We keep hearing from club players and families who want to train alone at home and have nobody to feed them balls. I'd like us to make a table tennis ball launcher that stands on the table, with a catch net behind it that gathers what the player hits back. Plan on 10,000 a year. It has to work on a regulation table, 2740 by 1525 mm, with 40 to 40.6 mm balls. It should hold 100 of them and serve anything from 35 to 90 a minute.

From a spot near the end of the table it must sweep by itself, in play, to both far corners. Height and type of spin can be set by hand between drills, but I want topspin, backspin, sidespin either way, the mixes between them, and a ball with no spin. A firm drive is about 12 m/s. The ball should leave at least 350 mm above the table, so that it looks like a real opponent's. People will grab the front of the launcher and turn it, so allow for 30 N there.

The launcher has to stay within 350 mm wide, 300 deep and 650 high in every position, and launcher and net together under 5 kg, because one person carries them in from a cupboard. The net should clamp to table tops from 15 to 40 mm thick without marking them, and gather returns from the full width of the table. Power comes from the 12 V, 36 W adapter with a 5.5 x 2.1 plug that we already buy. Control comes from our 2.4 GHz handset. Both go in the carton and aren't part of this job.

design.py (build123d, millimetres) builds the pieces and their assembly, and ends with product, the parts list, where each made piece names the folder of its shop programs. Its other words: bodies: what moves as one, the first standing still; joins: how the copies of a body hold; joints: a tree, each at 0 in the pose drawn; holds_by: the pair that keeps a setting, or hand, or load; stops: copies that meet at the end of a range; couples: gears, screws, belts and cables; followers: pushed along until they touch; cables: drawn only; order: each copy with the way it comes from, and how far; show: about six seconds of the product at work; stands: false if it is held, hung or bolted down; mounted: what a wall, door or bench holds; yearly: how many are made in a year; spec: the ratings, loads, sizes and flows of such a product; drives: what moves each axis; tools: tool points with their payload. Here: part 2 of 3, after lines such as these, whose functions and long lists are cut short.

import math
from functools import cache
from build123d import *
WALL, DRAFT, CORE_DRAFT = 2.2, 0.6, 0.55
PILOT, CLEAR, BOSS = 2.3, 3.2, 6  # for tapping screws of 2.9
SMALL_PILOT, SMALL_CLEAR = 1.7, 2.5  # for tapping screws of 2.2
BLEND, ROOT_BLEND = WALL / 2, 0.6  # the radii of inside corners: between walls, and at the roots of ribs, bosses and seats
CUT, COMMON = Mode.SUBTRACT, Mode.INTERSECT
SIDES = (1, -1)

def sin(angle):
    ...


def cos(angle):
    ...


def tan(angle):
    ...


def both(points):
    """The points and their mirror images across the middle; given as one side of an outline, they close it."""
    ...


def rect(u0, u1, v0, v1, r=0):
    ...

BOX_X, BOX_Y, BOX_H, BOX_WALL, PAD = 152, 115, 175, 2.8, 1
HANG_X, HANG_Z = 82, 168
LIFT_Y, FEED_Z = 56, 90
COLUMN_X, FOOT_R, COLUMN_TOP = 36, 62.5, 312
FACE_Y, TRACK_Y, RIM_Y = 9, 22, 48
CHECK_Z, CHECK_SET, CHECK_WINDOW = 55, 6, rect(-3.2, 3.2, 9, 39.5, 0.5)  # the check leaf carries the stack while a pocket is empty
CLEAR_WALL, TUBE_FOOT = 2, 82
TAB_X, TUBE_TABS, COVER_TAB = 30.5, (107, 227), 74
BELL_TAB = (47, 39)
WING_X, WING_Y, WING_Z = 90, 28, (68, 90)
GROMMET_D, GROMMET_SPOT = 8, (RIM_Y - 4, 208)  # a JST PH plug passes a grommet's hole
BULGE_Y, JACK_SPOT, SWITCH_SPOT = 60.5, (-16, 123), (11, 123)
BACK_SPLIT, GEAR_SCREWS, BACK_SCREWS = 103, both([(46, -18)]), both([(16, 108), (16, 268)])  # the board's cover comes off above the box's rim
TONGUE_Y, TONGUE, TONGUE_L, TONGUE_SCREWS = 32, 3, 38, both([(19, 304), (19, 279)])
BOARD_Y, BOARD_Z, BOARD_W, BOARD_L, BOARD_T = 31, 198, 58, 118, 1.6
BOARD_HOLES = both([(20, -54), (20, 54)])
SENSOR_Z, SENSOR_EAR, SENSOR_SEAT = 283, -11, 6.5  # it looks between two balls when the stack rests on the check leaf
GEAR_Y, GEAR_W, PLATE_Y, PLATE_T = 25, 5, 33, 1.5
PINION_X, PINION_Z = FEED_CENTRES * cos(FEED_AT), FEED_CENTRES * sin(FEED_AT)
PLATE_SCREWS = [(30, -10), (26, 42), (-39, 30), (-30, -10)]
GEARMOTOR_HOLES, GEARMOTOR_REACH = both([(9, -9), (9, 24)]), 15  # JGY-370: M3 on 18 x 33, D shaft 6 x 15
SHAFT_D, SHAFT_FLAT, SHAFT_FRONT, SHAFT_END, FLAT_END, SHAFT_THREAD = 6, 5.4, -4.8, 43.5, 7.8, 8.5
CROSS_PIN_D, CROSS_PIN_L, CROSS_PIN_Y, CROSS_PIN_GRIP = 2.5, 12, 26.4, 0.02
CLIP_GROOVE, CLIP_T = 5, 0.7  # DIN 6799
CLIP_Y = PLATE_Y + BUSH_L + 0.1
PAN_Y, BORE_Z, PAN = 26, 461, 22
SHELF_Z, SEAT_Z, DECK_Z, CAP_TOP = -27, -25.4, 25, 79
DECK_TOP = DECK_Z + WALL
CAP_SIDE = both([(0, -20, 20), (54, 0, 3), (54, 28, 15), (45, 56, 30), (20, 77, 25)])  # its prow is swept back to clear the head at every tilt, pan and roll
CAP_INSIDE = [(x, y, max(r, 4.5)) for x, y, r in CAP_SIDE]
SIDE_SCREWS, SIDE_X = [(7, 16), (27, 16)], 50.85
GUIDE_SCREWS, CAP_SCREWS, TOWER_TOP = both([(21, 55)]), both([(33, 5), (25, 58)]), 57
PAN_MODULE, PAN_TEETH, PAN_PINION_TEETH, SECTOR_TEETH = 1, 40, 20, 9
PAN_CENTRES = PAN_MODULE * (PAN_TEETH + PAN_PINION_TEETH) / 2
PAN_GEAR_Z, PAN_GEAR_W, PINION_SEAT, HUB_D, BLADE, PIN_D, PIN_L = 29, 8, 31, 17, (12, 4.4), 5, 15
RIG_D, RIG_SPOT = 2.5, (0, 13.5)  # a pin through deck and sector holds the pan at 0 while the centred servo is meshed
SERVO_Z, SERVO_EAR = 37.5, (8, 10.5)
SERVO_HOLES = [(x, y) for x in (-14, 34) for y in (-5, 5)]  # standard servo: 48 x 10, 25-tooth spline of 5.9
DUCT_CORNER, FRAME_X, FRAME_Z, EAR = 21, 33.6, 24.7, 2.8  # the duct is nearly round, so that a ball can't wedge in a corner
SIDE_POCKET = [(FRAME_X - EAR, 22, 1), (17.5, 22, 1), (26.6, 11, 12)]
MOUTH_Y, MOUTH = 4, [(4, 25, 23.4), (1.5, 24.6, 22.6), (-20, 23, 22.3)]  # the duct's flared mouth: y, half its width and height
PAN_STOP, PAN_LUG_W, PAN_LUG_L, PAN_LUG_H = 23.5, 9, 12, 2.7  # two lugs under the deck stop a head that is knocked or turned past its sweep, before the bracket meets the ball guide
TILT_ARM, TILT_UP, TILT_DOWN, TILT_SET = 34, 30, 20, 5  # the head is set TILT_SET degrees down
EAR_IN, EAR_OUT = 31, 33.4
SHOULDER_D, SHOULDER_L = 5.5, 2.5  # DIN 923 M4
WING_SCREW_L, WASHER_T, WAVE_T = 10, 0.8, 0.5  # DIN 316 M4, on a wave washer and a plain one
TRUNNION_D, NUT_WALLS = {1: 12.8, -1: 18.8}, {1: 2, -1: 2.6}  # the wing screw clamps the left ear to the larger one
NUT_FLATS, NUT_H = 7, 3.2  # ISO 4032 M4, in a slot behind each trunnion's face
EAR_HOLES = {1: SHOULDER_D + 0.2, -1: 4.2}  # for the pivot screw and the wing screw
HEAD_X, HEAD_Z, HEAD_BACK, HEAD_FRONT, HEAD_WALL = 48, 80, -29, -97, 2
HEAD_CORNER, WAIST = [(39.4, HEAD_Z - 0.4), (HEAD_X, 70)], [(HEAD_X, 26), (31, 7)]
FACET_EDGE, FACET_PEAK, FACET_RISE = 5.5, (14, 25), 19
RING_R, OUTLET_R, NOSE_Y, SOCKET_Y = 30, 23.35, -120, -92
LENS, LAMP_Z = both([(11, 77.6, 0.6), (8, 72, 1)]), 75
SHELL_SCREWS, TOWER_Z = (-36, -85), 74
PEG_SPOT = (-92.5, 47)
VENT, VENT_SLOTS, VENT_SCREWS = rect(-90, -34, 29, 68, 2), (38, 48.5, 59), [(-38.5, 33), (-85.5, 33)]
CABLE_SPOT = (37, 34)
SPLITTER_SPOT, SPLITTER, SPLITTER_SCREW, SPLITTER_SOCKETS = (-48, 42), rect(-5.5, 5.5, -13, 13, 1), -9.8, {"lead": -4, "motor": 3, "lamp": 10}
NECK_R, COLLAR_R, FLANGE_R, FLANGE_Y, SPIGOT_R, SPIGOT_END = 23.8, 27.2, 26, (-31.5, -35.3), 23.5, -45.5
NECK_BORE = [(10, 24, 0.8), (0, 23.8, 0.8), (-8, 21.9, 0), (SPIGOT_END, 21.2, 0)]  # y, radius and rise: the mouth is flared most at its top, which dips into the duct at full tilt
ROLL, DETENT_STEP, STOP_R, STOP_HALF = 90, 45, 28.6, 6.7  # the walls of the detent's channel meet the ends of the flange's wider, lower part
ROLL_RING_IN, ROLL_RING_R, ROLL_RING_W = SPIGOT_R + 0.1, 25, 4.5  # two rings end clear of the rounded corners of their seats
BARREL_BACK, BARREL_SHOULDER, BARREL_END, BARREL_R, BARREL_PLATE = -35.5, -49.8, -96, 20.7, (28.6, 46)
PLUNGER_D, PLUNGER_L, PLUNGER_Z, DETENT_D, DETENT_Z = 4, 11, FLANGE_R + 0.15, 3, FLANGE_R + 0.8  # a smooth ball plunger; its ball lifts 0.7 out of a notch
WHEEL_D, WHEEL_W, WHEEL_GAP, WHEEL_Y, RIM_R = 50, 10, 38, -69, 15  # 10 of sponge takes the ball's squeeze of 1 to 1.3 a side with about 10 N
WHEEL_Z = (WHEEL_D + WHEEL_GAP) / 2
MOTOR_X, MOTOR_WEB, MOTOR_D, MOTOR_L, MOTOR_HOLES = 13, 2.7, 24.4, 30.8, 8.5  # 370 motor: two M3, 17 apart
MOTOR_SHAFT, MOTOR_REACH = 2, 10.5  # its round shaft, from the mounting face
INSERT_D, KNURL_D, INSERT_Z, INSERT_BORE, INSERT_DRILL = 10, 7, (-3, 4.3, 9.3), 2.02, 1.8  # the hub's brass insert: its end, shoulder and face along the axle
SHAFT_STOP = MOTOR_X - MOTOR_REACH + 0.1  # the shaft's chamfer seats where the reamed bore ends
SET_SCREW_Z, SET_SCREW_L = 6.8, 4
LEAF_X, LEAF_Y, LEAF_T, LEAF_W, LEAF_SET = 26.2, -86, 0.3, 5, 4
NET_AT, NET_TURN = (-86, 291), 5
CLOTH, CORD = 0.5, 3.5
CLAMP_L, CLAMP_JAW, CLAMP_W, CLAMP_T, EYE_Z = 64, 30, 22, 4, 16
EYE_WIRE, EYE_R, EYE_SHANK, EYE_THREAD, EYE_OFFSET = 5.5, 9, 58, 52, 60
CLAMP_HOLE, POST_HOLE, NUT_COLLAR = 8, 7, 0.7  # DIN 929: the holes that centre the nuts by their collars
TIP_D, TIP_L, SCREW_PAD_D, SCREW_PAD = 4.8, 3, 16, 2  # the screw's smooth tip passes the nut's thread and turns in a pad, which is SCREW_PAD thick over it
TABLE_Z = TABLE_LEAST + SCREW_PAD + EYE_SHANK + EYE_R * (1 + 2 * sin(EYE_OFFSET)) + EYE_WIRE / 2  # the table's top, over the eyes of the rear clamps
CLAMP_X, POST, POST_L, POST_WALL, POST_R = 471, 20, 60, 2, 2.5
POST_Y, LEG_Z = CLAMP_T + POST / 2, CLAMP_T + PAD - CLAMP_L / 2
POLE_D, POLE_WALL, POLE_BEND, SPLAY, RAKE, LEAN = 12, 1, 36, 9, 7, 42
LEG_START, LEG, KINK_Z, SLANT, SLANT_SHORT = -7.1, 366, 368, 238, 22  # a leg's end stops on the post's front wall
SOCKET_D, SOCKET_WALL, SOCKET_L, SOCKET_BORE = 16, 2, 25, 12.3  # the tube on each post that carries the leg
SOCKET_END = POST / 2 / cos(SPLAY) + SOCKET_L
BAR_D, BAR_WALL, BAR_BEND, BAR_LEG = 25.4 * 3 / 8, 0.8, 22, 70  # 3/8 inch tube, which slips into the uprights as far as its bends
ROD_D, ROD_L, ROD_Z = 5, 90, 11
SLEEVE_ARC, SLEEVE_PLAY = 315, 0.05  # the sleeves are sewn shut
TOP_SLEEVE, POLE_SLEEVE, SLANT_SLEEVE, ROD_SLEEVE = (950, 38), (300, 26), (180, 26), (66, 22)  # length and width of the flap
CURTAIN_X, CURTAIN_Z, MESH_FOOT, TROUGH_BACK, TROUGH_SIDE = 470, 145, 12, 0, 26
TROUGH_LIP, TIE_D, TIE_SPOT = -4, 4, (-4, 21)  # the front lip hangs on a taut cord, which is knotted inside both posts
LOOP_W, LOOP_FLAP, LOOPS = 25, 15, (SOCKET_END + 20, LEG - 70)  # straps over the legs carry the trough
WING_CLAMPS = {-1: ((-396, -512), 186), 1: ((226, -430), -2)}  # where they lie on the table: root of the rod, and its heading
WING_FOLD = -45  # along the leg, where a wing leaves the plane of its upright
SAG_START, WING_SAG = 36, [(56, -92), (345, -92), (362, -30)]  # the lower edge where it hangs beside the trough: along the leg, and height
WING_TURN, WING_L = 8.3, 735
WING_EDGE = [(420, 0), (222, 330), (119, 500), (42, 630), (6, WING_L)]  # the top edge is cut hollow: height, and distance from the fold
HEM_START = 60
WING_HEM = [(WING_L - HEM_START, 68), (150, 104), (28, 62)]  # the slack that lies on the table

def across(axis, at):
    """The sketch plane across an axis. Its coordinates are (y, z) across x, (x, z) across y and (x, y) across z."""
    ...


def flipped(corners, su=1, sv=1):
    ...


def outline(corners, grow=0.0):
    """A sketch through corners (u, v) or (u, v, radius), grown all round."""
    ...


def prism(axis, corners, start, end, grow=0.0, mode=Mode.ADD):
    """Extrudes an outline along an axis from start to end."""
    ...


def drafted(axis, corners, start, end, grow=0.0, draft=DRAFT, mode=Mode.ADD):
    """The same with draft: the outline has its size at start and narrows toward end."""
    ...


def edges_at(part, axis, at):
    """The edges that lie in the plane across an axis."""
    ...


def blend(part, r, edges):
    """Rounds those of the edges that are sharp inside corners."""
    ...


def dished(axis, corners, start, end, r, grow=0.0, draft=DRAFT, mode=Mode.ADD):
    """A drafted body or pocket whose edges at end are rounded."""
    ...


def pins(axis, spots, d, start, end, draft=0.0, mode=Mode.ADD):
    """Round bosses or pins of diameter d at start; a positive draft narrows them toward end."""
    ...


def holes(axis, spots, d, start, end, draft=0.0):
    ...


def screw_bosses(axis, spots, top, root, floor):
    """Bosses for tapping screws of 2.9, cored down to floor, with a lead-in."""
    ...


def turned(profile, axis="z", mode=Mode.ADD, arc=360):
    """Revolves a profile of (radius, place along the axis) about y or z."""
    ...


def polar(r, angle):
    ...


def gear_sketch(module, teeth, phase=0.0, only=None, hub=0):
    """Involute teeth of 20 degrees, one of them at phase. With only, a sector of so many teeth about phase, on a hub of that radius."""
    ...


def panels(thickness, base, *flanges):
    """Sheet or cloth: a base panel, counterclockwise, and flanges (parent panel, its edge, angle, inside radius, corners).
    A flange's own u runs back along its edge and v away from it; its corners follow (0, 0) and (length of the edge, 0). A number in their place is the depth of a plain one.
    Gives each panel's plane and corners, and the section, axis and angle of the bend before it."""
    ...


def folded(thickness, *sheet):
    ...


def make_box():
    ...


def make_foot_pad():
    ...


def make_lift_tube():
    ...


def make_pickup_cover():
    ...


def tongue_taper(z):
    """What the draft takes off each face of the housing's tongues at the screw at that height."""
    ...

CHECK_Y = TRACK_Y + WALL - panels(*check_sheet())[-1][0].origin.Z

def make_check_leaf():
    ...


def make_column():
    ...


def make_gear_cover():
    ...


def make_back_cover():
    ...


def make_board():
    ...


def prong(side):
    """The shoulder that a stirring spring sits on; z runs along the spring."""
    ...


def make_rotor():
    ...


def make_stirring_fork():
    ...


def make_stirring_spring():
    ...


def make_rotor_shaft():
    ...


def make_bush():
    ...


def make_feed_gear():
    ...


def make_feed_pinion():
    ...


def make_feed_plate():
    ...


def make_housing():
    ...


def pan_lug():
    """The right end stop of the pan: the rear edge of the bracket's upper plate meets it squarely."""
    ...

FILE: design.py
def make_deck():
    seat = PAN_GEAR_Z - 0.2
    with BuildPart() as part:
        prism("z", CAP_SIDE, DECK_Z, DECK_TOP)
        prism("z", rect(-37, 37, 50, 81.2), DECK_Z, DECK_TOP)
        for side in SIDES:
            drafted("z", flipped(pan_lug(), side), DECK_Z, DECK_Z - PAN_LUG_H)
        blend(part, DECK_Z - FRAME_Z, edges_at(part, "z", DECK_Z))  # their roots are rounded as far as the bracket's top allows
        for side in SIDES:
            dished("z", flipped([(x, y, WALL + BLEND) for x, y, _ in pan_lug()], side), DECK_Z - PAN_LUG_H, DECK_Z, ROOT_BLEND, -WALL, 1, CUT)
        prism("z", CAP_INSIDE, DECK_TOP, DECK_TOP + 1.5, -WALL - 0.2)  # lip that locates the cap
        prism("z", CAP_INSIDE, DECK_TOP, DECK_TOP + 1.5, -WALL - 1.5, CUT)
        pins("z", [(0, 0)], HUB_D + 4.2, seat, DECK_TOP, -1)
        holes("z", [(0, 0)], HUB_D + 0.3, DECK_Z, seat)
        holes("z", [(0, 0)], HUB_D + 1.2, DECK_Z, DECK_Z + 0.6, 45)
        pins("z", CAP_SCREWS, 9.6, TOWER_TOP, DECK_TOP, -DRAFT)
        holes("z", CAP_SCREWS, 6.2, TOWER_TOP - WALL, DECK_Z, -DRAFT)
        holes("z", CAP_SCREWS, CLEAR, TOWER_TOP - WALL, TOWER_TOP)
        screw_bosses("z", [(x, PAN_CENTRES + y) for x, y in SERVO_HOLES], SERVO_Z + SERVO_EAR[0], DECK_TOP, DECK_TOP)
        prism("z", rect(-7, 7, 63, 70, 2), DECK_Z, DECK_TOP, mode=CUT)
        holes("z", [RIG_SPOT], RIG_D, DECK_Z, DECK_TOP)
        for side in SIDES:
            drafted("z", flipped(rect(46.2, 48.75, 2.5, 31), side), DECK_Z, 11.5, draft=1.1)
            for y, z in SIDE_SCREWS:
                drafted("z", flipped(rect(42.2, 47, y - 2.5, y + 2.5), side), DECK_Z, z - 3, draft=1.1)
        holes("x", SIDE_SCREWS, SMALL_PILOT, -60, 60)
    return part.part


def make_cap():
    with BuildPart() as part:
        drafted("z", CAP_SIDE, DECK_TOP, CAP_TOP, draft=1)
        fillet(part.faces().sort_by(Axis.Z)[-1].edges(), 1.5)
        dished("z", CAP_INSIDE, DECK_TOP, CAP_TOP - WALL, BLEND, -WALL, 1, CUT)
        screw_bosses("z", CAP_SCREWS, TOWER_TOP, CAP_TOP - 1, CAP_TOP - WALL)
        pins("z", [(0, 0)], HUB_D - 0.6, PAN_GEAR_Z + PAN_GEAR_W + 0.3, CAP_TOP - 1, -DRAFT)  # keeps the sector down
        holes("z", [(0, 0)], HUB_D - 3.4, PAN_GEAR_Z + PAN_GEAR_W + 0.3, CAP_TOP - WALL, DRAFT)
        blend(part, ROOT_BLEND, edges_at(part, "z", CAP_TOP - WALL).filter_by(lambda e: e.length > math.pi * PILOT))
    return part.part


def blade(*levels, mode=Mode.ADD):
    """The flatted upper pin of the pan bracket, or its slot in the sector. levels: (height, growth) in turn."""
    loft([across("z", z) * outline(rect(-BLADE[0] / 2, BLADE[0] / 2, -BLADE[1] / 2, BLADE[1] / 2, BLADE[1] / 2 - 0.5), grow) for z, grow in levels], ruled=True, mode=mode)


def duct_mouth(mode=CUT):
    loft([across("y", y) * outline(rect(-x, x, -z, z, DUCT_CORNER)) for y, x, z in MOUTH], ruled=True, mode=mode)


def make_pan_bracket():
    pivot, (throat, x, z) = -TILT_ARM, MOUTH[-1]
    with BuildPart() as part:
        for end in (MOUTH_Y, pivot - 11):
            drafted("y", rect(-FRAME_X, FRAME_X, -FRAME_Z, FRAME_Z, 1), 0, end)
        duct_mouth()
        drafted("y", rect(-x, x, -z, z, DUCT_CORNER), throat, pivot - 11, draft=-DRAFT, mode=CUT)
        for end in (MOUTH_Y, pivot - 11):
            for side in SIDES:
                drafted("y", flipped([*SIDE_POCKET, *flipped(SIDE_POCKET, 1, -1)[::-1]], side), math.copysign(1.1, end), end, draft=-DRAFT, mode=CUT)
        # The front edges are the tilt stops
        prism("x", [(pivot + 30 * tan(TILT_UP), 30), (pivot, 0), (pivot + 30 * tan(TILT_DOWN), -30), (-60, -30), (-60, 30)], -28.5, 28.5, mode=CUT)
        for side, d in TRUNNION_D.items():
            holes("x", [(pivot, 0)], d + 2.4, 0, side * 28.5)
        for side in SIDES:
            prism("x", [(-13, 30), (-13, 12, 6), (pivot - 10, 9.6, 9), (pivot - 10, -9.6, 9), (-13, -12, 6), (-13, -30), (-60, -30), (-60, 30)], side * 28.5, side * 40, mode=CUT)
        for side, d in EAR_HOLES.items():
            pins("x", [(pivot, 0)], 10, side * (EAR_OUT - 1), side * EAR_OUT)  # flat seat for the screw
            holes("x", [(pivot, 0)], d, side * 28.5, side * 40)
        pins("z", [(0, 0)], 7.6, 1 - FRAME_Z, SEAT_Z)
        tip, end = PIN_D / 2 - PIN_L * tan(CORE_DRAFT), SEAT_Z - PIN_L
        turned([(0, SEAT_Z), (PIN_D / 2, SEAT_Z), (tip, end), (tip - 0.8, end - 1.2), (0, end - 1.2)])
        blade((FRAME_Z - 1, 0), (PAN_GEAR_Z + 4, 0), (PAN_GEAR_Z + PAN_GEAR_W, -1.3))  # its tapered tip finds the sector's slot
    return part.part


def make_pan_sector():
    top = PAN_GEAR_Z + PAN_GEAR_W
    with BuildPart() as part:
        extrude(across("z", PAN_GEAR_Z) * gear_sketch(PAN_MODULE, PAN_TEETH, 90, SECTOR_TEETH, HUB_D / 2 + 2), PAN_GEAR_W, dir=(0, 0, 1))
        holes("z", [(0, 0)], PAN_MODULE * PAN_TEETH - 7.5, top, PAN_GEAR_Z + 2.4, 2)
        pins("z", [(0, 0)], HUB_D, DECK_Z, top)
        blade((DECK_Z, 1.1), (DECK_Z + 1.5, 0.06), (top, 0.06), mode=CUT)
        holes("z", [RIG_SPOT], RIG_D, PAN_GEAR_Z, top)
        for side in SIDES:
            drafted("z", flipped(rect(-3.4, 3.4, 4, 6.2, 1), 1, side), top, DECK_Z + 3, mode=CUT)
    return part.part


def spline(grow, start, end, mode=Mode.ADD):
    prism("z", [polar((2.95 if k % 2 else 2.65) + grow, k * 360 / 50) for k in range(50)], start, end, mode=mode)


def make_pan_pinion():
    top = PAN_GEAR_Z + PAN_GEAR_W
    with BuildPart() as part:
        extrude(across("z", PAN_GEAR_Z) * gear_sketch(PAN_MODULE, PAN_PINION_TEETH, 270 + 180 / PAN_PINION_TEETH), PAN_GEAR_W, dir=(0, 0, 1))
        turned([(4.7, top), (6.9, top), (6.8, top - 3.6, 0.9), (4.8, top - 3.6, 0.9)], mode=CUT)
        spline(0.02, SERVO_Z - 4, top, CUT)
        holes("z", [(0, 0)], CLEAR, PAN_GEAR_Z, top)
        holes("z", [(0, 0)], 8.4, PAN_GEAR_Z, PINION_SEAT, 2)
        blend(part, 0.9, edges_at(part, "z", PINION_SEAT))
        holes("z", [(0, -7.6)], 1.2, PAN_GEAR_Z, PAN_GEAR_Z + 0.5)  # timing mark: it points at the sector when the servo is centred
    return part.part


# ---------------------------------------------------------------- Neck and head
def neck_bore(mode=CUT):
    loft([across("y", y) * Pos(0, z) * Face(Wire.make_circle(r)) for y, r, z in NECK_BORE], ruled=True, mode=mode)


def detent_notches(mode=CUT):
    for angle in range(90 - ROLL, 91 + ROLL, DETENT_STEP):  # notches of 100 degrees for the detent ball
        apex = Vector(polar(DETENT_Z - DETENT_D / 2 / sin(50), angle))
        drafted("y", [tuple(apex + Vector(way))[:2] for way in ((0, 0), polar(4, angle - 50), polar(4, angle + 50))], FLANGE_Y[1], FLANGE_Y[0] + 0.2, 0.02, mode=mode)


def nut_slots(mode=CUT):
    """Each nut slides in from behind, and its slot keeps it from turning."""
    half = NUT_FLATS / 2 + 0.05
    levels = [(-half / cos(30), 0.1, 0), (-half * tan(30), half, 0.02), (10, half + 0.13, 0.15)]  # y, half the height, and draft
    for side, wall in NUT_WALLS.items():
        face = EAR_IN - wall - 0.02
        loft([across("y", y) * outline(flipped(rect(face - NUT_H - 0.05 - grow, face + grow, -z, z), side)) for y, z, grow in levels], ruled=True, mode=mode)


def make_neck():
    with BuildPart() as part:
        pins("y", [(0, 0)], 2 * STOP_R, *FLANGE_Y, DRAFT)
        split(bisect_by=across("z", -STOP_HALF), keep=Keep.BOTTOM)
        turned([(0, 0), (COLLAR_R, 0), (COLLAR_R, -2.4), (NECK_R + 2, -2.7, BLEND), (NECK_R, -13), (NECK_R, FLANGE_Y[0] + 0.15, ROOT_BLEND), (FLANGE_R, FLANGE_Y[0]), (FLANGE_R - 0.05, FLANGE_Y[1]), (SPIGOT_R, FLANGE_Y[1], ROOT_BLEND),
                (SPIGOT_R - 0.1, SPIGOT_END + 0.5), (SPIGOT_R - 0.4, SPIGOT_END), (0, SPIGOT_END)], "y")
        for side, d in TRUNNION_D.items():
            pins("x", [(0, 0)], d, side * 20, side * EAR_IN, 1)
        holes("x", [(0, 0)], 4.3, -EAR_IN, EAR_IN)
        holes("x", [polar(6.4, angle) for angle in range(90, 271, 45)], 2.6, -EAR_IN, 4.6 - EAR_IN, 1)  # pockets that core out the large trunnion
        nut_slots()
        neck_bore()
        detent_notches()
    return part.part


def make_roll_ring():
    with BuildPart() as part:
        turned(rect(ROLL_RING_IN, ROLL_RING_R, 0, ROLL_RING_W))
    return part.part


def leaf_sheet():
    """Its crest stands 3 into the bore. It is bent LEAF_SET degrees further than it sits, so that its foot presses on a ledge."""
    return LEAF_T, rect(-3.6, 14, -LEAF_W / 2, LEAF_W / 2), (0, 1, -30, 1.2, 16), (1, 2, 80, 1.2, 5.8), (2, 2, -50, 1.2, 2.6)


def leaf_seat(mode=CUT):
    prism("x", rect(-51, -47, -2.8, 2.8), LEAF_X + panels(*leaf_sheet())[-1][0].origin.Z, 40, mode=mode)
    prism("x", rect(-91, -50.5, -2.8, 2.8), LEAF_X, 40, mode=mode)
    prism("x", rect(-81, -50.5, -2.8, 2.8), 19, LEAF_X, mode=mode)
    pins("x", [(LEAF_Y, 0)], SMALL_PILOT, 19, LEAF_X, mode=mode)


def motor_seat(side, mode=CUT):
    """The flat seats for a motor and its splitter."""
    z, inner, (u, v) = side * WHEEL_Z, side * (MOTOR_X - MOTOR_WEB - 0.8), SPLITTER_SPOT
    pins("x", [(WHEEL_Y, z)], MOTOR_D + 0.6, side * MOTOR_X, side * 40, mode=mode)
    pins("x", [(WHEEL_Y, z)], 6.4, inner, side * MOTOR_X, mode=mode)
    pins("x", [(WHEEL_Y, z + k * MOTOR_HOLES) for k in SIDES], CLEAR, inner, side * MOTOR_X, mode=mode)
    prism("x", [(u + du, side * (v + dv), r) for du, dv, r in SPLITTER], side * MOTOR_X, side * 40, 0.2, mode)
    pins("x", [(u, side * (v + SPLITTER_SCREW))], SMALL_PILOT, inner, side * MOTOR_X, mode=mode)


def make_barrel():
    (x, z), socket = BARREL_PLATE, ROLL_RING_R + WALL
    with BuildPart() as part:
        drafted("y", rect(-x, x, -z, z, 8), BARREL_BACK - WALL, BARREL_BACK)
        turned([(0, BARREL_BACK - 1), (socket, BARREL_BACK - 1), (socket - 0.15, BARREL_SHOULDER + 2.8), (23.5, BARREL_SHOULDER, BLEND + 1), (23, BARREL_END + 0.6), (22.5, BARREL_END), (0, BARREL_END)], "y")
        for side in SIDES:
            drafted("y", flipped(rect(MOTOR_X - MOTOR_WEB - 0.3, MOTOR_X + 0.5, 17, WHEEL_Z + 15), side, side), BARREL_BACK, WHEEL_Y - 16, draft=0.55)
        blend(part, BLEND, part.edges().filter_by(lambda e: e.center().Y < BARREL_BACK - WALL + 0.01))
        half, end = PLUNGER_D / 2 + 0.02, PLUNGER_Z + PLUNGER_L
        wall = [(half, end), (half, FLANGE_R + 0.3), (STOP_HALF, FLANGE_R - 0.5), (STOP_HALF, 31), (4.4, 34), (4.4, end + WALL)]
        for rib in (both(wall), rect(-1, 1, 0.1 - z, -STOP_R - 1)):  # the plunger's channel, and a spacer opposite it
            drafted("y", rib, BARREL_BACK, HEAD_BACK - HEAD_WALL - 0.1)
        drafted("y", rect(19, LEAF_X + 0.6, -4.8, 4.8), BARREL_SHOULDER + 3, -90)
        turned([(0, BARREL_BACK), (ROLL_RING_R + 0.7, BARREL_BACK), (ROLL_RING_R + 0.19, BARREL_BACK - 0.6), (ROLL_RING_R + 0.1, SPIGOT_END - 0.1, ROOT_BLEND), (BARREL_R + 0.7, SPIGOT_END - 0.1), (BARREL_R, BARREL_SHOULDER + 1),
                (BARREL_R + 0.5, BARREL_END), (0, BARREL_END)], "y", CUT)
        drafted("y", rect(-7, 7, -30, 30), -51.5, BARREL_END - 1, draft=-DRAFT, mode=CUT)  # windows for the wheels
        for side in SIDES:
            motor_seat(side)
        leaf_seat()
    return part.part


def make_retaining_leaf():
    with BuildPart() as part:
        add(folded(*leaf_sheet()))
        holes("z", [(0, 0)], SMALL_CLEAR, 0, LEAF_T)
    return part.part


def insert_body():
    end, shoulder, face = INSERT_Z
    with BuildPart() as part:
        turned([(0, end), (KNURL_D / 2 - 0.3, end), (KNURL_D / 2, end + 0.3), (KNURL_D / 2, shoulder), (INSERT_D / 2, shoulder), (INSERT_D / 2, face - 0.3), (INSERT_D / 2 - 0.3, face), (0, face)])
    return part.part


def make_hub_insert():
    face = INSERT_Z[2]
    with BuildPart() as part:
        add(insert_body())
        holes("z", [(0, 0)], INSERT_BORE, face, SHAFT_STOP)
        holes("z", [(0, 0)], INSERT_DRILL, SHAFT_STOP, SHAFT_STOP - 0.8)
        holes("z", [(0, 0)], INSERT_BORE + 0.6, face, face - 0.4, 45)
        holes("x", [(0, SET_SCREW_Z)], 3, -INSERT_D / 2, 0)
        holes("x", [(0, SET_SCREW_Z)], 2.5, 0, 0.8)
    return part.part


def hub_body():
    """A sleeve round the insert, a disc, and a rim with a rib that the tyre is keyed through."""
    (end, shoulder, _), half, sleeve = INSERT_Z, WHEEL_W / 2, INSERT_D / 2
    rim = [(sleeve + 0.1, 1), (RIM_R - 1.8, 1), (RIM_R - 1.7, half), (RIM_R - 0.05, half), (RIM_R, 1), (RIM_R + 3, 1)]
    with BuildPart() as part:
        turned([(0, shoulder), (sleeve, shoulder), *rim, *flipped(rim, 1, -1)[::-1], (sleeve + 0.05, end + 0.6), (0, end + 0.6)])
        holes("z", [polar(RIM_R + 1.3, 30 * k) for k in range(12)], 1.8, -1, 1)
    return part.part


def make_wheel_hub():
    with BuildPart() as part:
        add(hub_body())
        holes("z", [(0, 0)], KNURL_D, *INSERT_Z[:2])
        holes("z", [(0, side * MOTOR_HOLES) for side in SIDES], 6.2, -2, 2)  # the driver reaches the motor's screws through these
    return part.part


def make_tyre():
    """Fine-celled polyurethane sponge, 300 g a litre."""
    half, r, hub = WHEEL_W / 2, WHEEL_D / 2, hub_body()
    with BuildPart() as part:
        turned([(RIM_R - 0.5, -half), (r - 0.1, -half, 0.8), (r, 0), (r - 0.1, half, 0.8), (RIM_R - 0.5, half)])
        add(hub, mode=CUT)
    return part.part


def head_side():
    upper = [*HEAD_CORNER, *WAIST]
    return [*upper, *flipped(upper, 1, -1)[::-1]]


def shell_body(grow):
    """The right half of the head, solid."""
    slope = (HEAD_CORNER[1][0] - HEAD_CORNER[0][0]) / (HEAD_CORNER[0][1] - HEAD_CORNER[1][1])
    peak = (HEAD_CORNER[0][0] - 10 * slope, HEAD_CORNER[0][1] + 10)
    with BuildPart() as part:
        drafted("x", rect(HEAD_FRONT - 30, HEAD_BACK, -HEAD_Z, HEAD_Z), 0, HEAD_X + 2, grow)
        prism("y", [(-10, peak[1]), peak, *((x, z, 1.5 - grow * (x == HEAD_X)) for x, z in head_side()[1:-1]), (peak[0], -peak[1]), (-10, -peak[1])], HEAD_BACK + 1, HEAD_FRONT - 40, grow, COMMON)
    return part.part


def make_head_shell():
    rear, front = SHELL_SCREWS
    with BuildPart() as room:
        add(shell_body(-HEAD_WALL))
        fillet(room.edges().filter_by(lambda e: e.center().X > 1 and abs(e.center().Z) > HEAD_Z - 3 and e.length > 90), 1.5)
        fillet(room.faces().sort_by(Axis.Y)[-1].edges().filter_by(lambda e: e.center().X > 1), HEAD_WALL / 2)
        for side in SIDES:
            drafted("x", flipped([(rear - 5, TOWER_Z - 5, 5), (HEAD_BACK, TOWER_Z - 5), (HEAD_BACK, HEAD_Z), (rear - 5, HEAD_Z)], 1, side), 0, HEAD_X, draft=-DRAFT, mode=CUT)
            drafted("x", flipped([(front - 5, TOWER_Z - 5, 5), (front + 5, TOWER_Z - 5, 5), (front + 5, HEAD_Z), (front - 5, HEAD_Z)], 1, side), 0, HEAD_X, draft=-DRAFT, mode=CUT)
        at_towers = room.edges().filter_by(lambda e: e.length > 30 and 15 < e.center().X < 25 and abs(e.center().Z) > TOWER_Z - 6 and e.center().Y > HEAD_FRONT)
        fillet(at_towers.filter_by(lambda e: abs(e.center().Z) > HEAD_Z - 3 or e.center().Y > HEAD_BACK - 3), HEAD_WALL / 2)  # where they meet the roof and the back
        for side in SIDES:
            y, z = BARREL_BACK - WALL - 0.05, BARREL_PLATE[1] + 0.05  # ribs that hold the barrel's plate
            drafted("x", flipped([(y, z - 8), (y, z), (HEAD_BACK, z), (HEAD_BACK, z + 1.2), (y - 1.2, z + 1.2), (y - 1.2, z - 8)], 1, side), 18, HEAD_X, -0.12, -0.55, CUT)
            pins("x", [(PEG_SPOT[0], side * PEG_SPOT[1])], 3, HEAD_X, HEAD_X - HEAD_WALL - 2, mode=CUT)
        pins("x", VENT_SCREWS, 4.6, HEAD_X - 6, HEAD_X, -1, CUT)
    with BuildPart() as part:
        add(shell_body(0))
        add(room.part, mode=CUT)
        split(bisect_by=Plane.XZ.offset(-HEAD_FRONT), keep=Keep.BOTTOM)
        holes("y", [(0, 0)], 2 * NECK_R + 0.6, HEAD_BACK + 1, HEAD_BACK - 4)
        holes("y", [(0, 0)], 2 * NECK_R + 2.2, HEAD_BACK - HEAD_WALL - 0.6, HEAD_BACK - HEAD_WALL + 0.4, 45)  # clears the root of the neck's flange
        for z, seat, d in ((TOWER_Z, 2.4, CLEAR), (-TOWER_Z, 8.5, PILOT)):  # screws go in above and are gripped below
            holes("x", [(y, z) for y in SHELL_SCREWS], 6, seat, HEAD_X + 1, -0.55)
            holes("x", [(y, z) for y in SHELL_SCREWS], d, 0, seat)
        prism("x", rect(-81, -45, 34, 63, 3), HEAD_X - HEAD_WALL, HEAD_X, mode=CUT)
        holes("x", VENT_SCREWS, SMALL_PILOT, HEAD_X - 6, HEAD_X)
        holes("y", [CABLE_SPOT], GROMMET_D, HEAD_BACK, HEAD_BACK - 4)
    return part.part


def make_vent_cover():
    with BuildPart() as part:
        prism("x", VENT, HEAD_X, HEAD_X + 2)
        chamfer(part.faces().sort_by(Axis.X)[-1].edges(), 0.6)
        for z in (34.15, 61.65):  # ribs that locate it in the window
            prism("x", rect(-77, -49, z, z + 1.2), HEAD_X, HEAD_X - 1.8)
        for z in VENT_SLOTS:
            prism("x", rect(-77, -53, z - 1.2, z + 1.2, 1.2), HEAD_X, HEAD_X + 2, mode=CUT)
        holes("x", VENT_SCREWS, SMALL_CLEAR, HEAD_X, HEAD_X + 2)
    return part.part


def facets(sunk):
    """The planes of the face's upper half, sunk below its surface."""
    point = lambda x, z, rise: Vector(x, HEAD_FRONT - rise + sunk, z)
    corner, hip, waist = (point(*c, FACET_EDGE) for c in (HEAD_CORNER[1], *WAIST))
    peak, other = point(*FACET_PEAK, FACET_RISE), lambda p: Vector(-p.X, p.Y, p.Z)
    sides = [(corner, hip, peak), (hip, waist, peak)]
    for a, b, c in [(corner, other(corner), peak), *sides, *([other(p) for p in side] for side in sides)]:
        normal = (b - a).cross(c - a)
        yield Plane(a, z_dir=normal * math.copysign(1, normal.Y))


def face_body(wall):
    """The faceted face with its outlet ring, solid; with wall, the room behind it."""
    with BuildPart() as part:
        drafted("y", both([(0, HEAD_Z), *((*c, 1.5) for c in head_side()), (0, -HEAD_Z)]), HEAD_FRONT, NOSE_Y, -wall, 1)
        split(bisect_by=Plane.XY, keep=Keep.TOP)
        for plane in facets(1.1 * wall):
            split(bisect_by=plane, keep=Keep.TOP)
        mirror(about=Plane.XY)
        pins("y", [(0, 0)], 2 * (RING_R - wall) + 0.6, HEAD_FRONT, NOSE_Y + 1.1 * wall, 1)
    return part.part


def make_face_plate():
    with BuildPart() as part:
        add(face_body(0))
        chamfer(part.faces().sort_by(Axis.Y)[0].edges(), 0.8)
        add(face_body(HEAD_WALL), mode=CUT)
        pins("y", [(0, 0)], 2 * OUTLET_R + 3.8, SOCKET_Y, NOSE_Y + 1, -DRAFT)
        turned([(0, SOCKET_Y), (OUTLET_R + 0.5, SOCKET_Y), (OUTLET_R, SOCKET_Y - 0.7), (OUTLET_R + 0.3, NOSE_Y + 0.5), (OUTLET_R + 0.8, NOSE_Y), (0, NOSE_Y)], "y", CUT)
        for angle in range(0, 360, DETENT_STEP):  # ticks of the roll dial
            with Locations(across("y", NOSE_Y) * Pos(polar(26.5, angle)) * Rot(0, 0, angle)):
                Box(3.4, 1.2, 0.8, mode=CUT)
        inside = HEAD_X - HEAD_WALL
        for side in SIDES:
            prism("y", flipped(LENS, 1, side), HEAD_FRONT, NOSE_Y, mode=CUT)
            for z in (PEG_SPOT[1], -PEG_SPOT[1]):  # tabs that the shells' pegs enter
                drafted("y", flipped(rect(inside - 2, inside - 0.05, z - 5, z + 5), side), HEAD_FRONT, PEG_SPOT[0] + 3.6)
                drafted("y", flipped(rect(inside - 2, inside + 0.5, z - 5, z + 5), side), HEAD_FRONT, HEAD_FRONT - FACET_EDGE + 0.3, draft=-DRAFT)
                holes("x", [(PEG_SPOT[0], z)], 3.2, side * (inside - 3), side * inside)
    return part.part


LENS_BACK = HEAD_FRONT - 0.6


def make_lens():
    with BuildPart() as part:
        prism("y", LENS, LENS_BACK, NOSE_Y, -0.03)
        split(bisect_by=next(facets(-0.2)), keep=Keep.TOP)
        holes("y", [(0, LAMP_Z)], 3.15, LENS_BACK, LENS_BACK - 2.3)
    return part.part


# ---------------------------------------------------------------- Net
def clamp_sheet():
    flat, jaw = CLAMP_L / 2 - 2 * CLAMP_T, [(CLAMP_W, CLAMP_JAW - 2 * CLAMP_T, 2), (0, CLAMP_JAW - 2 * CLAMP_T, 2)]
    return CLAMP_T, rect(-flat, flat, -CLAMP_W / 2, CLAMP_W / 2), (0, 1, 90, CLAMP_T, jaw), (0, 3, 90, CLAMP_T, jaw)


def make_clamp_bracket():
    with BuildPart() as part:
        add(folded(*clamp_sheet()))
        holes("x", [(0, EYE_Z)], CLAMP_HOLE, -CLAMP_L / 2, CLAMP_T - CLAMP_L / 2)
    return part.part


JAW_PAD = rect(-10, 10, -10, 10, 2)


def make_jaw_pad():
    with BuildPart() as part:
        prism("z", JAW_PAD, 0, PAD)
    return part.part


def wire_way(start, heading, *steps):
    """A centre line in the XY plane: a number is a straight, (angle, radius) a bend."""
    point, edges = Vector(start), []
    for step in steps:
        way = Vector(polar(1, heading))
        if isinstance(step, tuple):
            centre = point + Vector(polar(step[1], heading + math.copysign(90, step[0])))
            middle, end = (centre + (point - centre).rotate(Axis.Z, step[0] * share) for share in (0.5, 1))
            edges.append(Edge.make_three_point_arc(point, middle, end))
            point, heading = end, heading + step[0]
        else:
            edges.append(Edge.make_line(point, point := point + way * step))
    return Wire(edges)


def bent(d, wall, start, heading, *steps):
    with BuildPart() as part:
        with BuildSketch(Plane(start, z_dir=Vector(polar(1, heading)))):
            Circle(d / 2)
            if wall:
                Circle(d / 2 - wall, mode=CUT)
        sweep(path=wire_way(start, heading, *steps))
    return part.part


def eye_way():
    return (0, 0, 0), 180, EYE_SHANK, (-EYE_OFFSET, EYE_R), (180, EYE_R), (120, EYE_R)


def make_eye_screw():
    with BuildPart() as part:
        add(bent(EYE_WIRE, 0, *eye_way()))
        pins("x", [(0, 0)], 6, 0, -EYE_THREAD)
        holes("x", [(0, 0)], 8, 0, -TIP_L)
        pins("x", [(0, 0)], TIP_D, 0, -TIP_L - 1)
    return part.part


def make_screw_pad():
    """It stands still on the table's underside while the screw's tip turns in it."""
    with BuildPart() as part:
        pins("x", [(0, 0)], SCREW_PAD_D, -TIP_L, SCREW_PAD, DRAFT)
        holes("x", [(0, 0)], TIP_D - 0.15, -TIP_L, 0, CORE_DRAFT)
    return part.part


def make_post():
    with BuildPart() as part:
        prism("z", rect(-POST / 2, POST / 2, -POST / 2, POST / 2, POST_R), -POST_L / 2, POST_L / 2)
        prism("z", rect(-POST / 2, POST / 2, -POST / 2, POST / 2, POST_R), -POST_L / 2, POST_L / 2, -POST_WALL, CUT)
        with Locations(Plane((0, 0, 0), z_dir=(sin(SPLAY), cos(SPLAY), 0))):
            Cylinder(SOCKET_BORE / 2, POST, align=(Align.CENTER, Align.CENTER, Align.MIN), mode=CUT)
        holes("x", [(0, 0)], POST_HOLE, -POST / 2, POST / 2)
        holes("x", [(TIE_SPOT[0], side * TIE_SPOT[1]) for side in SIDES], TIE_D, -POST / 2, POST_WALL - POST / 2)
    return part.part


def make_leg_socket():
    with BuildPart() as part:
        pins("z", [(0, 0)], SOCKET_D, -SOCKET_D, SOCKET_L)
        split(bisect_by=Plane((0, 0, 0), z_dir=(-sin(SPLAY), 0, cos(SPLAY))), keep=Keep.TOP)
        holes("z", [(0, 0)], SOCKET_BORE, -SOCKET_D, SOCKET_L)
        holes("z", [(0, 0)], SOCKET_BORE + 1.2, SOCKET_L, SOCKET_L - 0.7, 45)
    return part.part


def make_wing_rod():
    with BuildPart() as part:
        pins("x", [(0, 0)], ROD_D, 0, ROD_L)
    return part.part


def upright_way():
    """x runs along the leg from the middle of its post, y is the height."""
    corner, kink = POLE_BEND * tan(45 + RAKE / 2), POLE_BEND * tan((LEAN - RAKE) / 2)
    return (LEG_START, LEG_Z, 0), 0, LEG - LEG_START - corner, (90 + RAKE, POLE_BEND), (KINK_Z - LEG_Z) / cos(RAKE) - corner - kink, (LEAN - RAKE, POLE_BEND), SLANT - SLANT_SHORT - kink


def make_upright():
    return bent(POLE_D, POLE_WALL, *upright_way())


KINK_S, REAR_RAKE = LEG - (KINK_Z - LEG_Z) * tan(RAKE), math.degrees(math.atan(tan(RAKE) * cos(SPLAY)))
TOP_S, TOP_Z = KINK_S - SLANT * sin(LEAN), KINK_Z + SLANT * cos(LEAN)
TOP_X, TOP_Y = CLAMP_X + TOP_S * sin(SPLAY), POST_Y + TOP_S * cos(SPLAY)
REAR_X, REAR_Y = CLAMP_X + LEG * sin(SPLAY), POST_Y + LEG * cos(SPLAY)
BAR_TURN = math.degrees(math.acos(sin(SPLAY) * sin(LEAN)))
POLE_R, BAR_R, ROD_R = (d / 2 + SLEEVE_PLAY for d in (POLE_D, BAR_D, ROD_D))


def top_bar_way():
    corner = BAR_BEND * tan(BAR_TURN / 2)
    return (-TOP_X - BAR_LEG * cos(BAR_TURN), -BAR_LEG * sin(BAR_TURN), 0), BAR_TURN, BAR_LEG - corner, (-BAR_TURN, BAR_BEND), 2 * (TOP_X - corner), (-BAR_TURN, BAR_BEND), BAR_LEG - corner


def make_top_bar():
    return bent(BAR_D, BAR_WALL, *top_bar_way())


def sleeve_sheet(r, length, flap):
    """A hem round a pole that lies along x over the origin, with a flap to sew to."""
    return CLOTH, rect(-length / 2, length / 2, -flap, 0), (0, 2, SLEEVE_ARC - 25 * (r < 4), r, 0.5)


def make_top_sleeve():
    return folded(*sleeve_sheet(BAR_R, *TOP_SLEEVE))


def make_pole_sleeve():
    return folded(*sleeve_sheet(POLE_R, *POLE_SLEEVE))


def make_slant_sleeve():
    return folded(*sleeve_sheet(POLE_R, *SLANT_SLEEVE))


def make_rod_sleeve():
    return folded(*sleeve_sheet(ROD_R, *ROD_SLEEVE))

def curtain_sheet():
    return CLOTH, rect(-CURTAIN_X, CURTAIN_X, CURTAIN_Z, TOP_Z - 8)


def make_curtain():
    """Mesh that hangs free and takes the pace off returned balls."""
    return folded(*curtain_sheet())


def rear_mesh_sheet():
    """It lies behind the uprights, follows their slant and ends on the top sleeve's flap."""
    foot, waist, head, lean, radius = REAR_X - 9, CLAMP_X + KINK_S * sin(SPLAY) - 9, TOP_X - 14, 47, 4
    middle, behind = radius + CLOTH / 2, POLE_R + 1.5 * CLOTH
    ahead = REAR_Y + behind * cos(REAR_RAKE) - middle * (1 + cos(REAR_RAKE) - 2 * cos(lean)) - (TOP_Y - BAR_R + CLOTH / 2)
    rise = TOP_Z - TOP_SLEEVE[1] - LEG_Z - behind * sin(REAR_RAKE) - middle * (2 * sin(lean) - sin(REAR_RAKE))
    kink, slope = ((a * sin(angle) - b * cos(angle)) / sin(lean - REAR_RAKE) for a, b, angle in ((rise, ahead, lean), (-rise, -ahead, REAR_RAKE)))
    return CLOTH, both([(foot, MESH_FOOT), (waist, kink)]), (0, 1, lean - REAR_RAKE, radius, [(waist + head, slope), (waist - head, slope)]), (1, 2, -lean, radius, TOP_SLEEVE[1] - 9)


def make_rear_mesh():
    return folded(*rear_mesh_sheet())


TROUGH_Z = LEG_Z - POLE_R - CLOTH


def trough_sheet():
    edge = lambda s: (CLAMP_X + s * sin(SPLAY) + (POLE_R - 1) * cos(SPLAY), POST_Y + s * cos(SPLAY) - (POLE_R - 1) * sin(SPLAY))
    floor = both([(CLAMP_X - 16, CLAMP_T + 1), (CLAMP_X - 16, POST_Y + SOCKET_END + 3), edge(SOCKET_END + 4), edge(LEG - 2), (REAR_X - 2, REAR_Y + (POLE_R - 1) * tan(45 + REAR_RAKE / 2))])
    side, back, lip = (top - TROUGH_Z - CLOTH - 1 for top in (TROUGH_SIDE, TROUGH_BACK, TROUGH_LIP))
    return CLOTH, floor, (0, 2, 90, 1, side), (0, 4, 90 + REAR_RAKE, 1, back), (0, 6, 90, 1, side), (0, 9, 90, 1, lip)


def make_trough():
    return folded(*trough_sheet())


def loop_sheet():
    """From the trough's floor over a leg that lies along y, to the trough's side."""
    straight = POLE_R - 1 - CLOTH
    return CLOTH, rect(-POLE_R - 1 - CLOTH - LOOP_FLAP, -POLE_R - 1 - CLOTH, -LOOP_W / 2, LOOP_W / 2), (0, 1, 90, 1, straight), (1, 2, -90, POLE_R, straight), (2, 2, 90, 1, LOOP_FLAP)


def make_leg_loop():
    return folded(*loop_sheet())


WING_FOOT = ROD_Z - ROD_R + 1 + CLOTH


def wing_sheet():
    """A wing as it hangs: a panel along the upright, one that runs to the rod, and its slack on the table."""
    rear = [(WING_FOLD, WING_FOOT), (SAG_START, WING_FOOT), *WING_SAG, (LEG - (WING_FOOT - LEG_Z) * tan(RAKE), WING_FOOT), (KINK_S, KINK_Z), (TOP_S + 8, TOP_Z - 9), (WING_FOLD, WING_FOOT + WING_EDGE[0][0])]
    return CLOTH, rear, (0, len(rear) - 1, -WING_TURN, 10, [*WING_EDGE[1:], (0, WING_L), (0, HEM_START)]), (1, len(WING_EDGE) + 1, 90, 1, WING_HEM)


def make_wing():
    return folded(*wing_sheet())


# ---------------------------------------------------------------- Bought parts
@cache
def pan_head(d, length, tapping=True):
    """ISO 7049 tapping screw or ISO 7045 machine screw."""
    head, high = (1.9 * d, 0.83 * d) if tapping else {3: (5.6, 2.4), 4: (8, 3.1), 5: (9.5, 3.7)}[d]
    tip = [(0.1 * d, -length), (d / 2, 0.8 * d - length)] if tapping else [(0.38 * d, -length), (d / 2, 0.12 * d - length)]
    with BuildPart() as part:
        turned([(0, -length), *tip, (d / 2, 0), (head / 2, 0), (head / 2, 0.55 * high), (0.32 * head, high), (0, high)])
        with Locations((0, 0, high)):
            for angle in (0, 90):
                Box(0.5 * head, 0.11 * head, high, rotation=(0, 0, angle), mode=CUT)
    return part.part


def make_ring(bore, outside, low, high):
    with BuildPart() as part:
        turned(rect(bore / 2, outside / 2, low, high))
    return part.part


def make_e_clip():
    with BuildPart() as part:
        turned(rect(CLIP_GROOVE / 2, 5.5, 0, CLIP_T))
        prism("z", [(1, -2.1), (6, -3.2), (6, 3.2), (1, 2.1)], 0, CLIP_T, mode=CUT)
    return part.part


def make_pin(d, low, high):
    with BuildPart() as part:
        turned([(0, low), (0.4 * d, low), (d / 2, low + 0.1 * d), (d / 2, high - 0.1 * d), (0.4 * d, high), (0, high)])
    return part.part


def make_set_screw():
    with BuildPart() as part:
        add(make_pin(3, -SET_SCREW_L, 0))
        with BuildSketch():
            RegularPolygon(0.75, 6, major_radius=False)
        extrude(amount=-1.5, mode=CUT)
    return part.part


def make_pivot_screw():
    top = SHOULDER_L + 2.4
    with BuildPart() as part:
        turned([(0, -5), (1.6, -5), (2, -4.6), (2, 0), (SHOULDER_D / 2, 0), (SHOULDER_D / 2, SHOULDER_L), (4.25, SHOULDER_L), (4.25, top - 0.5), (3.75, top), (0, top)])
        prism("z", rect(-5, 5, -0.5, 0.5), top, top - 1.2, mode=CUT)
    return part.part


def make_nut(d, flats, high):
    with BuildPart() as part:
        with BuildSketch():
            RegularPolygon(flats / 2, 6, major_radius=False)
            Circle(d / 2, mode=CUT)
        extrude(amount=high)
    return part.part


def make_weld_nut(d, flats, high, hole):
    with BuildPart() as part:
        add(make_nut(d, flats, high - NUT_COLLAR))
        turned(rect(d / 2, hole / 2 - 0.05, -NUT_COLLAR, 0))
    return part.part


def make_wing_screw():
    with BuildPart() as part:
        turned([(0, -WING_SCREW_L), (1.6, -WING_SCREW_L), (2, 0.4 - WING_SCREW_L), (2, 0), (4, 0), (3, 4.6), (0, 4.6)])
        prism("y", both([(3.4, 0.8), (10.8, 4.6, 3), (9.4, 11.2, 3), (4.6, 10, 2.5), (2, 4.6)]), -0.9, 0.9)
    return part.part


def make_plunger():
    with BuildPart() as part:
        add(make_pin(PLUNGER_D, 0, PLUNGER_L))
        holes("z", [(0, 0)], DETENT_D + 0.06, 0, DETENT_D + 0.5)
    return part.part


def make_detent_ball():
    with BuildPart() as part:
        Sphere(DETENT_D / 2)
    return part.part


def make_splitter():
    with BuildPart() as part:
        prism("z", SPLITTER, 0, 1.6)
        holes("z", [(0, SPLITTER_SCREW)], SMALL_CLEAR, 0, 1.6)
        for v in SPLITTER_SOCKETS.values():  # JST PH, each with the slot for its plug's key
            prism("z", rect(-3, 3, v - 2.25, v + 2.25), 1.6, 7.6)
            prism("z", rect(-2.45, 2.45, v - 1.7, v + 1.7), 3, 7.6, mode=CUT)
            prism("z", rect(-0.6, 0.6, v, v + 2.25), 4, 7.6, mode=CUT)
    return part.part


def make_jack():
    with BuildPart() as part:
        turned([(0, -13), (3.25, -13), (3.25, -8), (4, -8), (4, 0), (5, 0), (5, 2), (2.85, 2), (2.85, -7), (1, -7), (1, 0), (0, 0)])
    return part.part


def make_switch():
    with BuildPart() as part:
        prism("z", rect(-9.5, 9.5, -6.35, 6.35), -11, 0)
        prism("z", rect(-10.5, 10.5, -7.5, 7.5), 0, 2)
        prism("y", [(-8.3, 2), (8.3, 2), (8.3, 5.1), (0, 3.1), (-8.3, 2.6)], -5, 5)
        for x in (-3.5, 3.5):
            prism("z", rect(x - 0.4, x + 0.4, -2.4, 2.4), -17.1, -11)
    return part.part


def make_grommet():
    with BuildPart() as part:
        r = GROMMET_D / 2
        turned([(1.3, -WALL - 1.4), (r + 0.1, -WALL - 1.4), (r + 0.8, -WALL), (r, -WALL), (r, 0), (r + 1, 0), (r + 1, 1.2), (2.2, 4), (1.3, 4)])
    return part.part


def make_lamp():
    with BuildPart() as part:
        turned([(0, 2.2), (1, 2.2), (1.5, 1.5), (1.5, 0), (1.9, 0), (1.9, -1), (1.2, -1), (1.2, -2.5), (0, -2.5)])
    return part.part


def make_sensor():
    with BuildPart() as part:
        prism("y", rect(-5, 5, -4, 4, 1), 0, SENSOR_SEAT + 1.5)
        prism("y", rect(-3.5, 3.5, SENSOR_EAR - 3.5, 0, 1), SENSOR_SEAT, SENSOR_SEAT + 1.5)
        pins("y", [(0, 0)], 6, 0, -2)
        holes("y", [(0, SENSOR_EAR)], CLEAR, SENSOR_SEAT, SENSOR_SEAT + 1.5)
    return part.part


def make_wheel_motor():
    with BuildPart() as part:
        r = MOTOR_D / 2
        turned([(1.02, 1.8), (3.1, 1.8), (3.1, 0), (r - 0.6, 0), (r, -0.6), (r, -MOTOR_L), (3.2, -MOTOR_L), (3.2, -MOTOR_L - 2), (0, -MOTOR_L - 2), (0, -MOTOR_L), (1.02, -MOTOR_L)])
        holes("z", [(0, k * MOTOR_HOLES) for k in SIDES], 3, 0, -4)
        for x in (-9, 9):
            prism("z", rect(x - 0.25, x + 0.25, -1, 1), -MOTOR_L, -MOTOR_L - 3.5)
    return part.part


def make_wheel_shaft():
    return make_pin(MOTOR_SHAFT, 0.05 - MOTOR_L, MOTOR_REACH)


def make_gearmotor():
    with BuildPart() as part:
        prism("y", rect(-16, 16, -15, 31, 3), 0, 21.5)
        pins("z", [(0, 10.75)], MOTOR_D, 31, 31 + MOTOR_L)
        pins("z", [(0, 10.75)], 6.4, 31 + MOTOR_L, 33 + MOTOR_L)
        for x in (-9, 9):
            prism("z", rect(x - 0.25, x + 0.25, 9.75, 11.75), 31 + MOTOR_L, 34.5 + MOTOR_L)
        holes("y", [(0, 0)], 6.05, 0, 15)
        holes("y", GEARMOTOR_HOLES, 3, 0, 6)
    return part.part


def make_gearmotor_shaft():
    with BuildPart() as part:
        pins("y", [(0, 0)], 6, 14.95, -GEARMOTOR_REACH)
        prism("y", rect(2.5, 4, -3, 3), -3.5, -GEARMOTOR_REACH, mode=CUT)
    return part.part


def make_servo():
    with BuildPart() as part:
        prism("z", rect(-10.1, 30.1, -10, 10, 1.5), 0, 37)
        prism("z", rect(-17, 37, -9.5, 9.5, 1.5), *SERVO_EAR)
        holes("z", SERVO_HOLES, 3.4, *SERVO_EAR)
        holes("z", [(0, 0)], 6.05, 0, 8)
    return part.part


def make_servo_shaft():
    with BuildPart() as part:
        pins("z", [(0, 0)], 6, 0, 7.95)
        spline(0, -4, 0)
        holes("z", [(0, 0)], 3, -4, 3)
    return part.part


# ---------------------------------------------------------------- Places
TABLE = Pos(0, 0, TABLE_Z)
COLUMN = TABLE * Pos(0, LIFT_Y, FEED_Z)
TOP = TABLE * Pos(0, PAN_Y, BORE_Z)
HEAD = TOP * Pos(0, -TILT_ARM, 0) * Rot(TILT_SET, 0, 0)
HALVES = [HEAD, HEAD * Rot(0, 180, 0)]  # the head's second half is the first, turned over
NET = TABLE * Pos(*NET_AT, 0) * Rot(0, 0, NET_TURN)
X, Y, Z = Vector(1, 0, 0), Vector(0, 1, 0), Vector(0, 0, 1)


def seat(point, up, x=None):
    """A place at point, with its z along up."""
    return Location(Plane(point, x or (Y if abs(up.X) > 0.9 else X), up))


def spot(place, *point):
    return [round(v, 3) for v in (place * Pos(*point)).position]


def heading(place, way):
    return [round(v, 5) for v in (place * Pos(way)).position - place.position]


def leg(side, out=0.0):
    """The plane of an upright: x along its leg, y up, z toward the right; out shifts it outward."""
    return NET * Location(Plane((side * CLAMP_X, POST_Y, 0), (side * sin(SPLAY), cos(SPLAY), 0), (cos(SPLAY), -side * sin(SPLAY), 0))) * Pos(0, 0, side * out)


def hem(pole, along, flap, r):
    """The place of a sleeve round the pole through that point, its flap pointing that way."""
    return Location(Plane(pole, along, along.cross(-flap))) * Pos(0, 0, -r - CLOTH)


GEARMOTOR = COLUMN * Pos(PINION_X, PLATE_Y + PLATE_T, PINION_Z)
CHECK = COLUMN * seat((0, CHECK_Y, CHECK_Z), Y, Z)
BOARD = COLUMN * seat((0, BOARD_Y, BOARD_Z), Y, -X)
SERVO = TOP * Pos(0, PAN_CENTRES, SERVO_Z)
MOTORS = [half * seat((MOTOR_X, WHEEL_Y, WHEEL_Z), -X, -Y) for half in HALVES]
WHEELS = [half * seat((0, WHEEL_Y, WHEEL_Z), X, Y) for half in HALVES]
SPLITTERS = [half * seat((MOTOR_X, *SPLITTER_SPOT), X, Y) for half in HALVES]
BACK_FACE = RIM_Y + WALL
SHELL_BACK = HEAD_BACK - CABLE_SPOT[0] * tan(DRAFT)
GROMMETS = [*(COLUMN * seat((side * (COLUMN_X - 0.03), *GROMMET_SPOT), X * side) for side in SIDES), *(half * seat((CABLE_SPOT[0], SHELL_BACK, CABLE_SPOT[1]), Y) for half in HALVES)]
ROD_ROOTS = [TABLE * Pos(*WING_CLAMPS[side][0], 0) * Rot(0, 0, WING_CLAMPS[side][1]) for side in SIDES]
CLAMPS = [*(NET * seat((side * CLAMP_X, CLAMP_T, LEG_Z), -Y, Z) for side in SIDES), *(root * Pos(-CLAMP_L / 2, 0, 0) for root in ROD_ROOTS)]
POSTS = [NET * Pos(side * CLAMP_X, POST_Y, LEG_Z) * Rot(0, 90 - 90 * side, 0) for side in SIDES]
WINGS = {side: leg(side, POLE_R + CLOTH * 1.5) * Pos(0, 0, -CLOTH / 2) for side in SIDES}
REAR = NET * Pos(0, REAR_Y, LEG_Z) * Rot(REAR_RAKE, 0, 0)  # the plane of both uprights
POLE_WAYS = {side: Vector(-side * tan(RAKE) * sin(SPLAY), 0, 1 / cos(REAR_RAKE)).normalized() for side in SIDES}
SLANT_WAY = Vector(-sin(LEAN), cos(LEAN), 0)

if __name__ == "__main__":
    tapping_long, tapping_short, tapping_small = pan_head(2.9, 9.5), pan_head(2.9, 8), pan_head(2.2, 8)
    pad, bush, stirrer, grommet, ring, insert, splitter = make_foot_pad(), make_bush(), make_stirring_spring(), make_grommet(), make_roll_ring(), make_hub_insert(), make_splitter()
    shell, vent, lens, lamp, motor, shaft, hub, tyre, set_screw = make_head_shell(), make_vent_cover(), make_lens(), make_lamp(), make_wheel_motor(), make_wheel_shaft(), make_wheel_hub(), make_tyre(), make_set_screw()
    bracket, jaw_pad, eye, screw_pad, post, rod, upright = make_clamp_bracket(), make_jaw_pad(), make_eye_screw(), make_screw_pad(), make_post(), make_wing_rod(), make_upright()
    pole_sleeve, slant_sleeve, rod_sleeve, socket, loop, wing = make_pole_sleeve(), make_slant_sleeve(), make_rod_sleeve(), make_leg_socket(), make_leg_loop(), make_wing()
    foot = (BOX_H - PAD) * tan(DRAFT)
    back_screws = [
        *((FACE_Y - CLEAR_WALL, -Y, spot_) for spot_ in both([BELL_TAB, (TAB_X, COVER_TAB)]) + both([(TAB_X, z) for z in TUBE_TABS])),
        *((PLATE_Y + PLATE_T, Y, spot_) for spot_ in PLATE_SCREWS),
        *((TONGUE_Y + TONGUE - tongue_taper(spot_[1]), Y, spot_) for spot_ in TONGUE_SCREWS),
        *((BACK_FACE, Y, spot_) for spot_ in GEAR_SCREWS + BACK_SCREWS)]
    assembly = Compound(children=[
        TABLE * make_box(),  # Box-1
        *[TABLE * seat((sx * (BOX_X + foot), sy * (BOX_Y + foot), PAD / 2), Z * (sx * sy), X * -sx) * pad for sx in SIDES for sy in SIDES],  # Foot pad
        COLUMN * make_column(),  # Column-1
        COLUMN * make_pickup_cover(),  # Pickup cover-1
        COLUMN * make_lift_tube(),  # Lift tube-1
        COLUMN * make_gear_cover(),  # Gear cover-1
        COLUMN * make_back_cover(),  # Back cover-1
        *[COLUMN * seat((x, y, z), up) * tapping_long for y, up, (x, z) in back_screws],  # Column screw
        *[COLUMN * seat((side * HANG_X, WING_Y, HANG_Z - FEED_Z), -Y) * pan_head(4.2, 25) for side in SIDES],  # Hanger screw
        CHECK * make_check_leaf(),  # Check leaf-1
        CHECK * Pos(0, 0, LEAF_T) * pan_head(2.2, 5),  # Leaf screw-1
        COLUMN * make_rotor(),  # Rotor-1
        COLUMN * make_stirring_fork(),  # Stirring fork-1
        *[COLUMN * prong(side).location * stirrer for side in SIDES],  # Stirring spring
        COLUMN * seat((0, SHAFT_FRONT - WALL, 0), -Y) * pan_head(3, 8, False),  # Rotor screw-1
        COLUMN * make_rotor_shaft(),  # Rotor shaft-1
        COLUMN * seat((0, CROSS_PIN_Y, 0), X) * Pos(0, 0, -CROSS_PIN_L / 2) * make_pin(CROSS_PIN_D, 0, CROSS_PIN_L),  # Cross pin-1
        COLUMN * seat((0, CLIP_Y + 0.05, 0), Y, Z) * make_e_clip(),  # Clip-1
        *[COLUMN * seat((0, y, 0), -Y) * bush for y in (FACE_Y, PLATE_Y)],  # Bush
        COLUMN * make_feed_gear(),  # Feed gear-1
        COLUMN * Pos(PINION_X, 0, PINION_Z) * make_feed_pinion(),  # Feed pinion-1
        COLUMN * seat((0, PLATE_Y + PLATE_T, 0), -Y) * make_feed_plate(),  # Feed plate-1
        GEARMOTOR * make_gearmotor(),  # Gearmotor-1
        GEARMOTOR * make_gearmotor_shaft(),  # Gearmotor shaft-1
        *[GEARMOTOR * seat((x, -PLATE_T, z), -Y) * pan_head(3, 6, False) for x, z in GEARMOTOR_HOLES],  # Drive screw
        BOARD * make_board(),  # Board-1
        *[BOARD * Pos(x, y, BOARD_T) * tapping_short for x, y in BOARD_HOLES],  # Board screw
        COLUMN * Pos(0, TRACK_Y + WALL, SENSOR_Z) * make_sensor(),  # Shot sensor-1
        COLUMN * seat((0, TRACK_Y + WALL + SENSOR_SEAT + 1.5, SENSOR_Z + SENSOR_EAR), Y) * tapping_short,  # Board screw-5
        COLUMN * seat((JACK_SPOT[0], BACK_FACE, JACK_SPOT[1]), Y) * make_jack(),  # Jack-1
        COLUMN * seat((JACK_SPOT[0], RIM_Y, JACK_SPOT[1]), -Y) * make_nut(8, 13, 4),  # Jack nut-1
        COLUMN * seat((SWITCH_SPOT[0], BACK_FACE, SWITCH_SPOT[1]), Y) * make_switch(),  # Switch-1
        *[place * grommet for place in GROMMETS],  # Grommet
        TOP * make_housing(),  # Housing-1
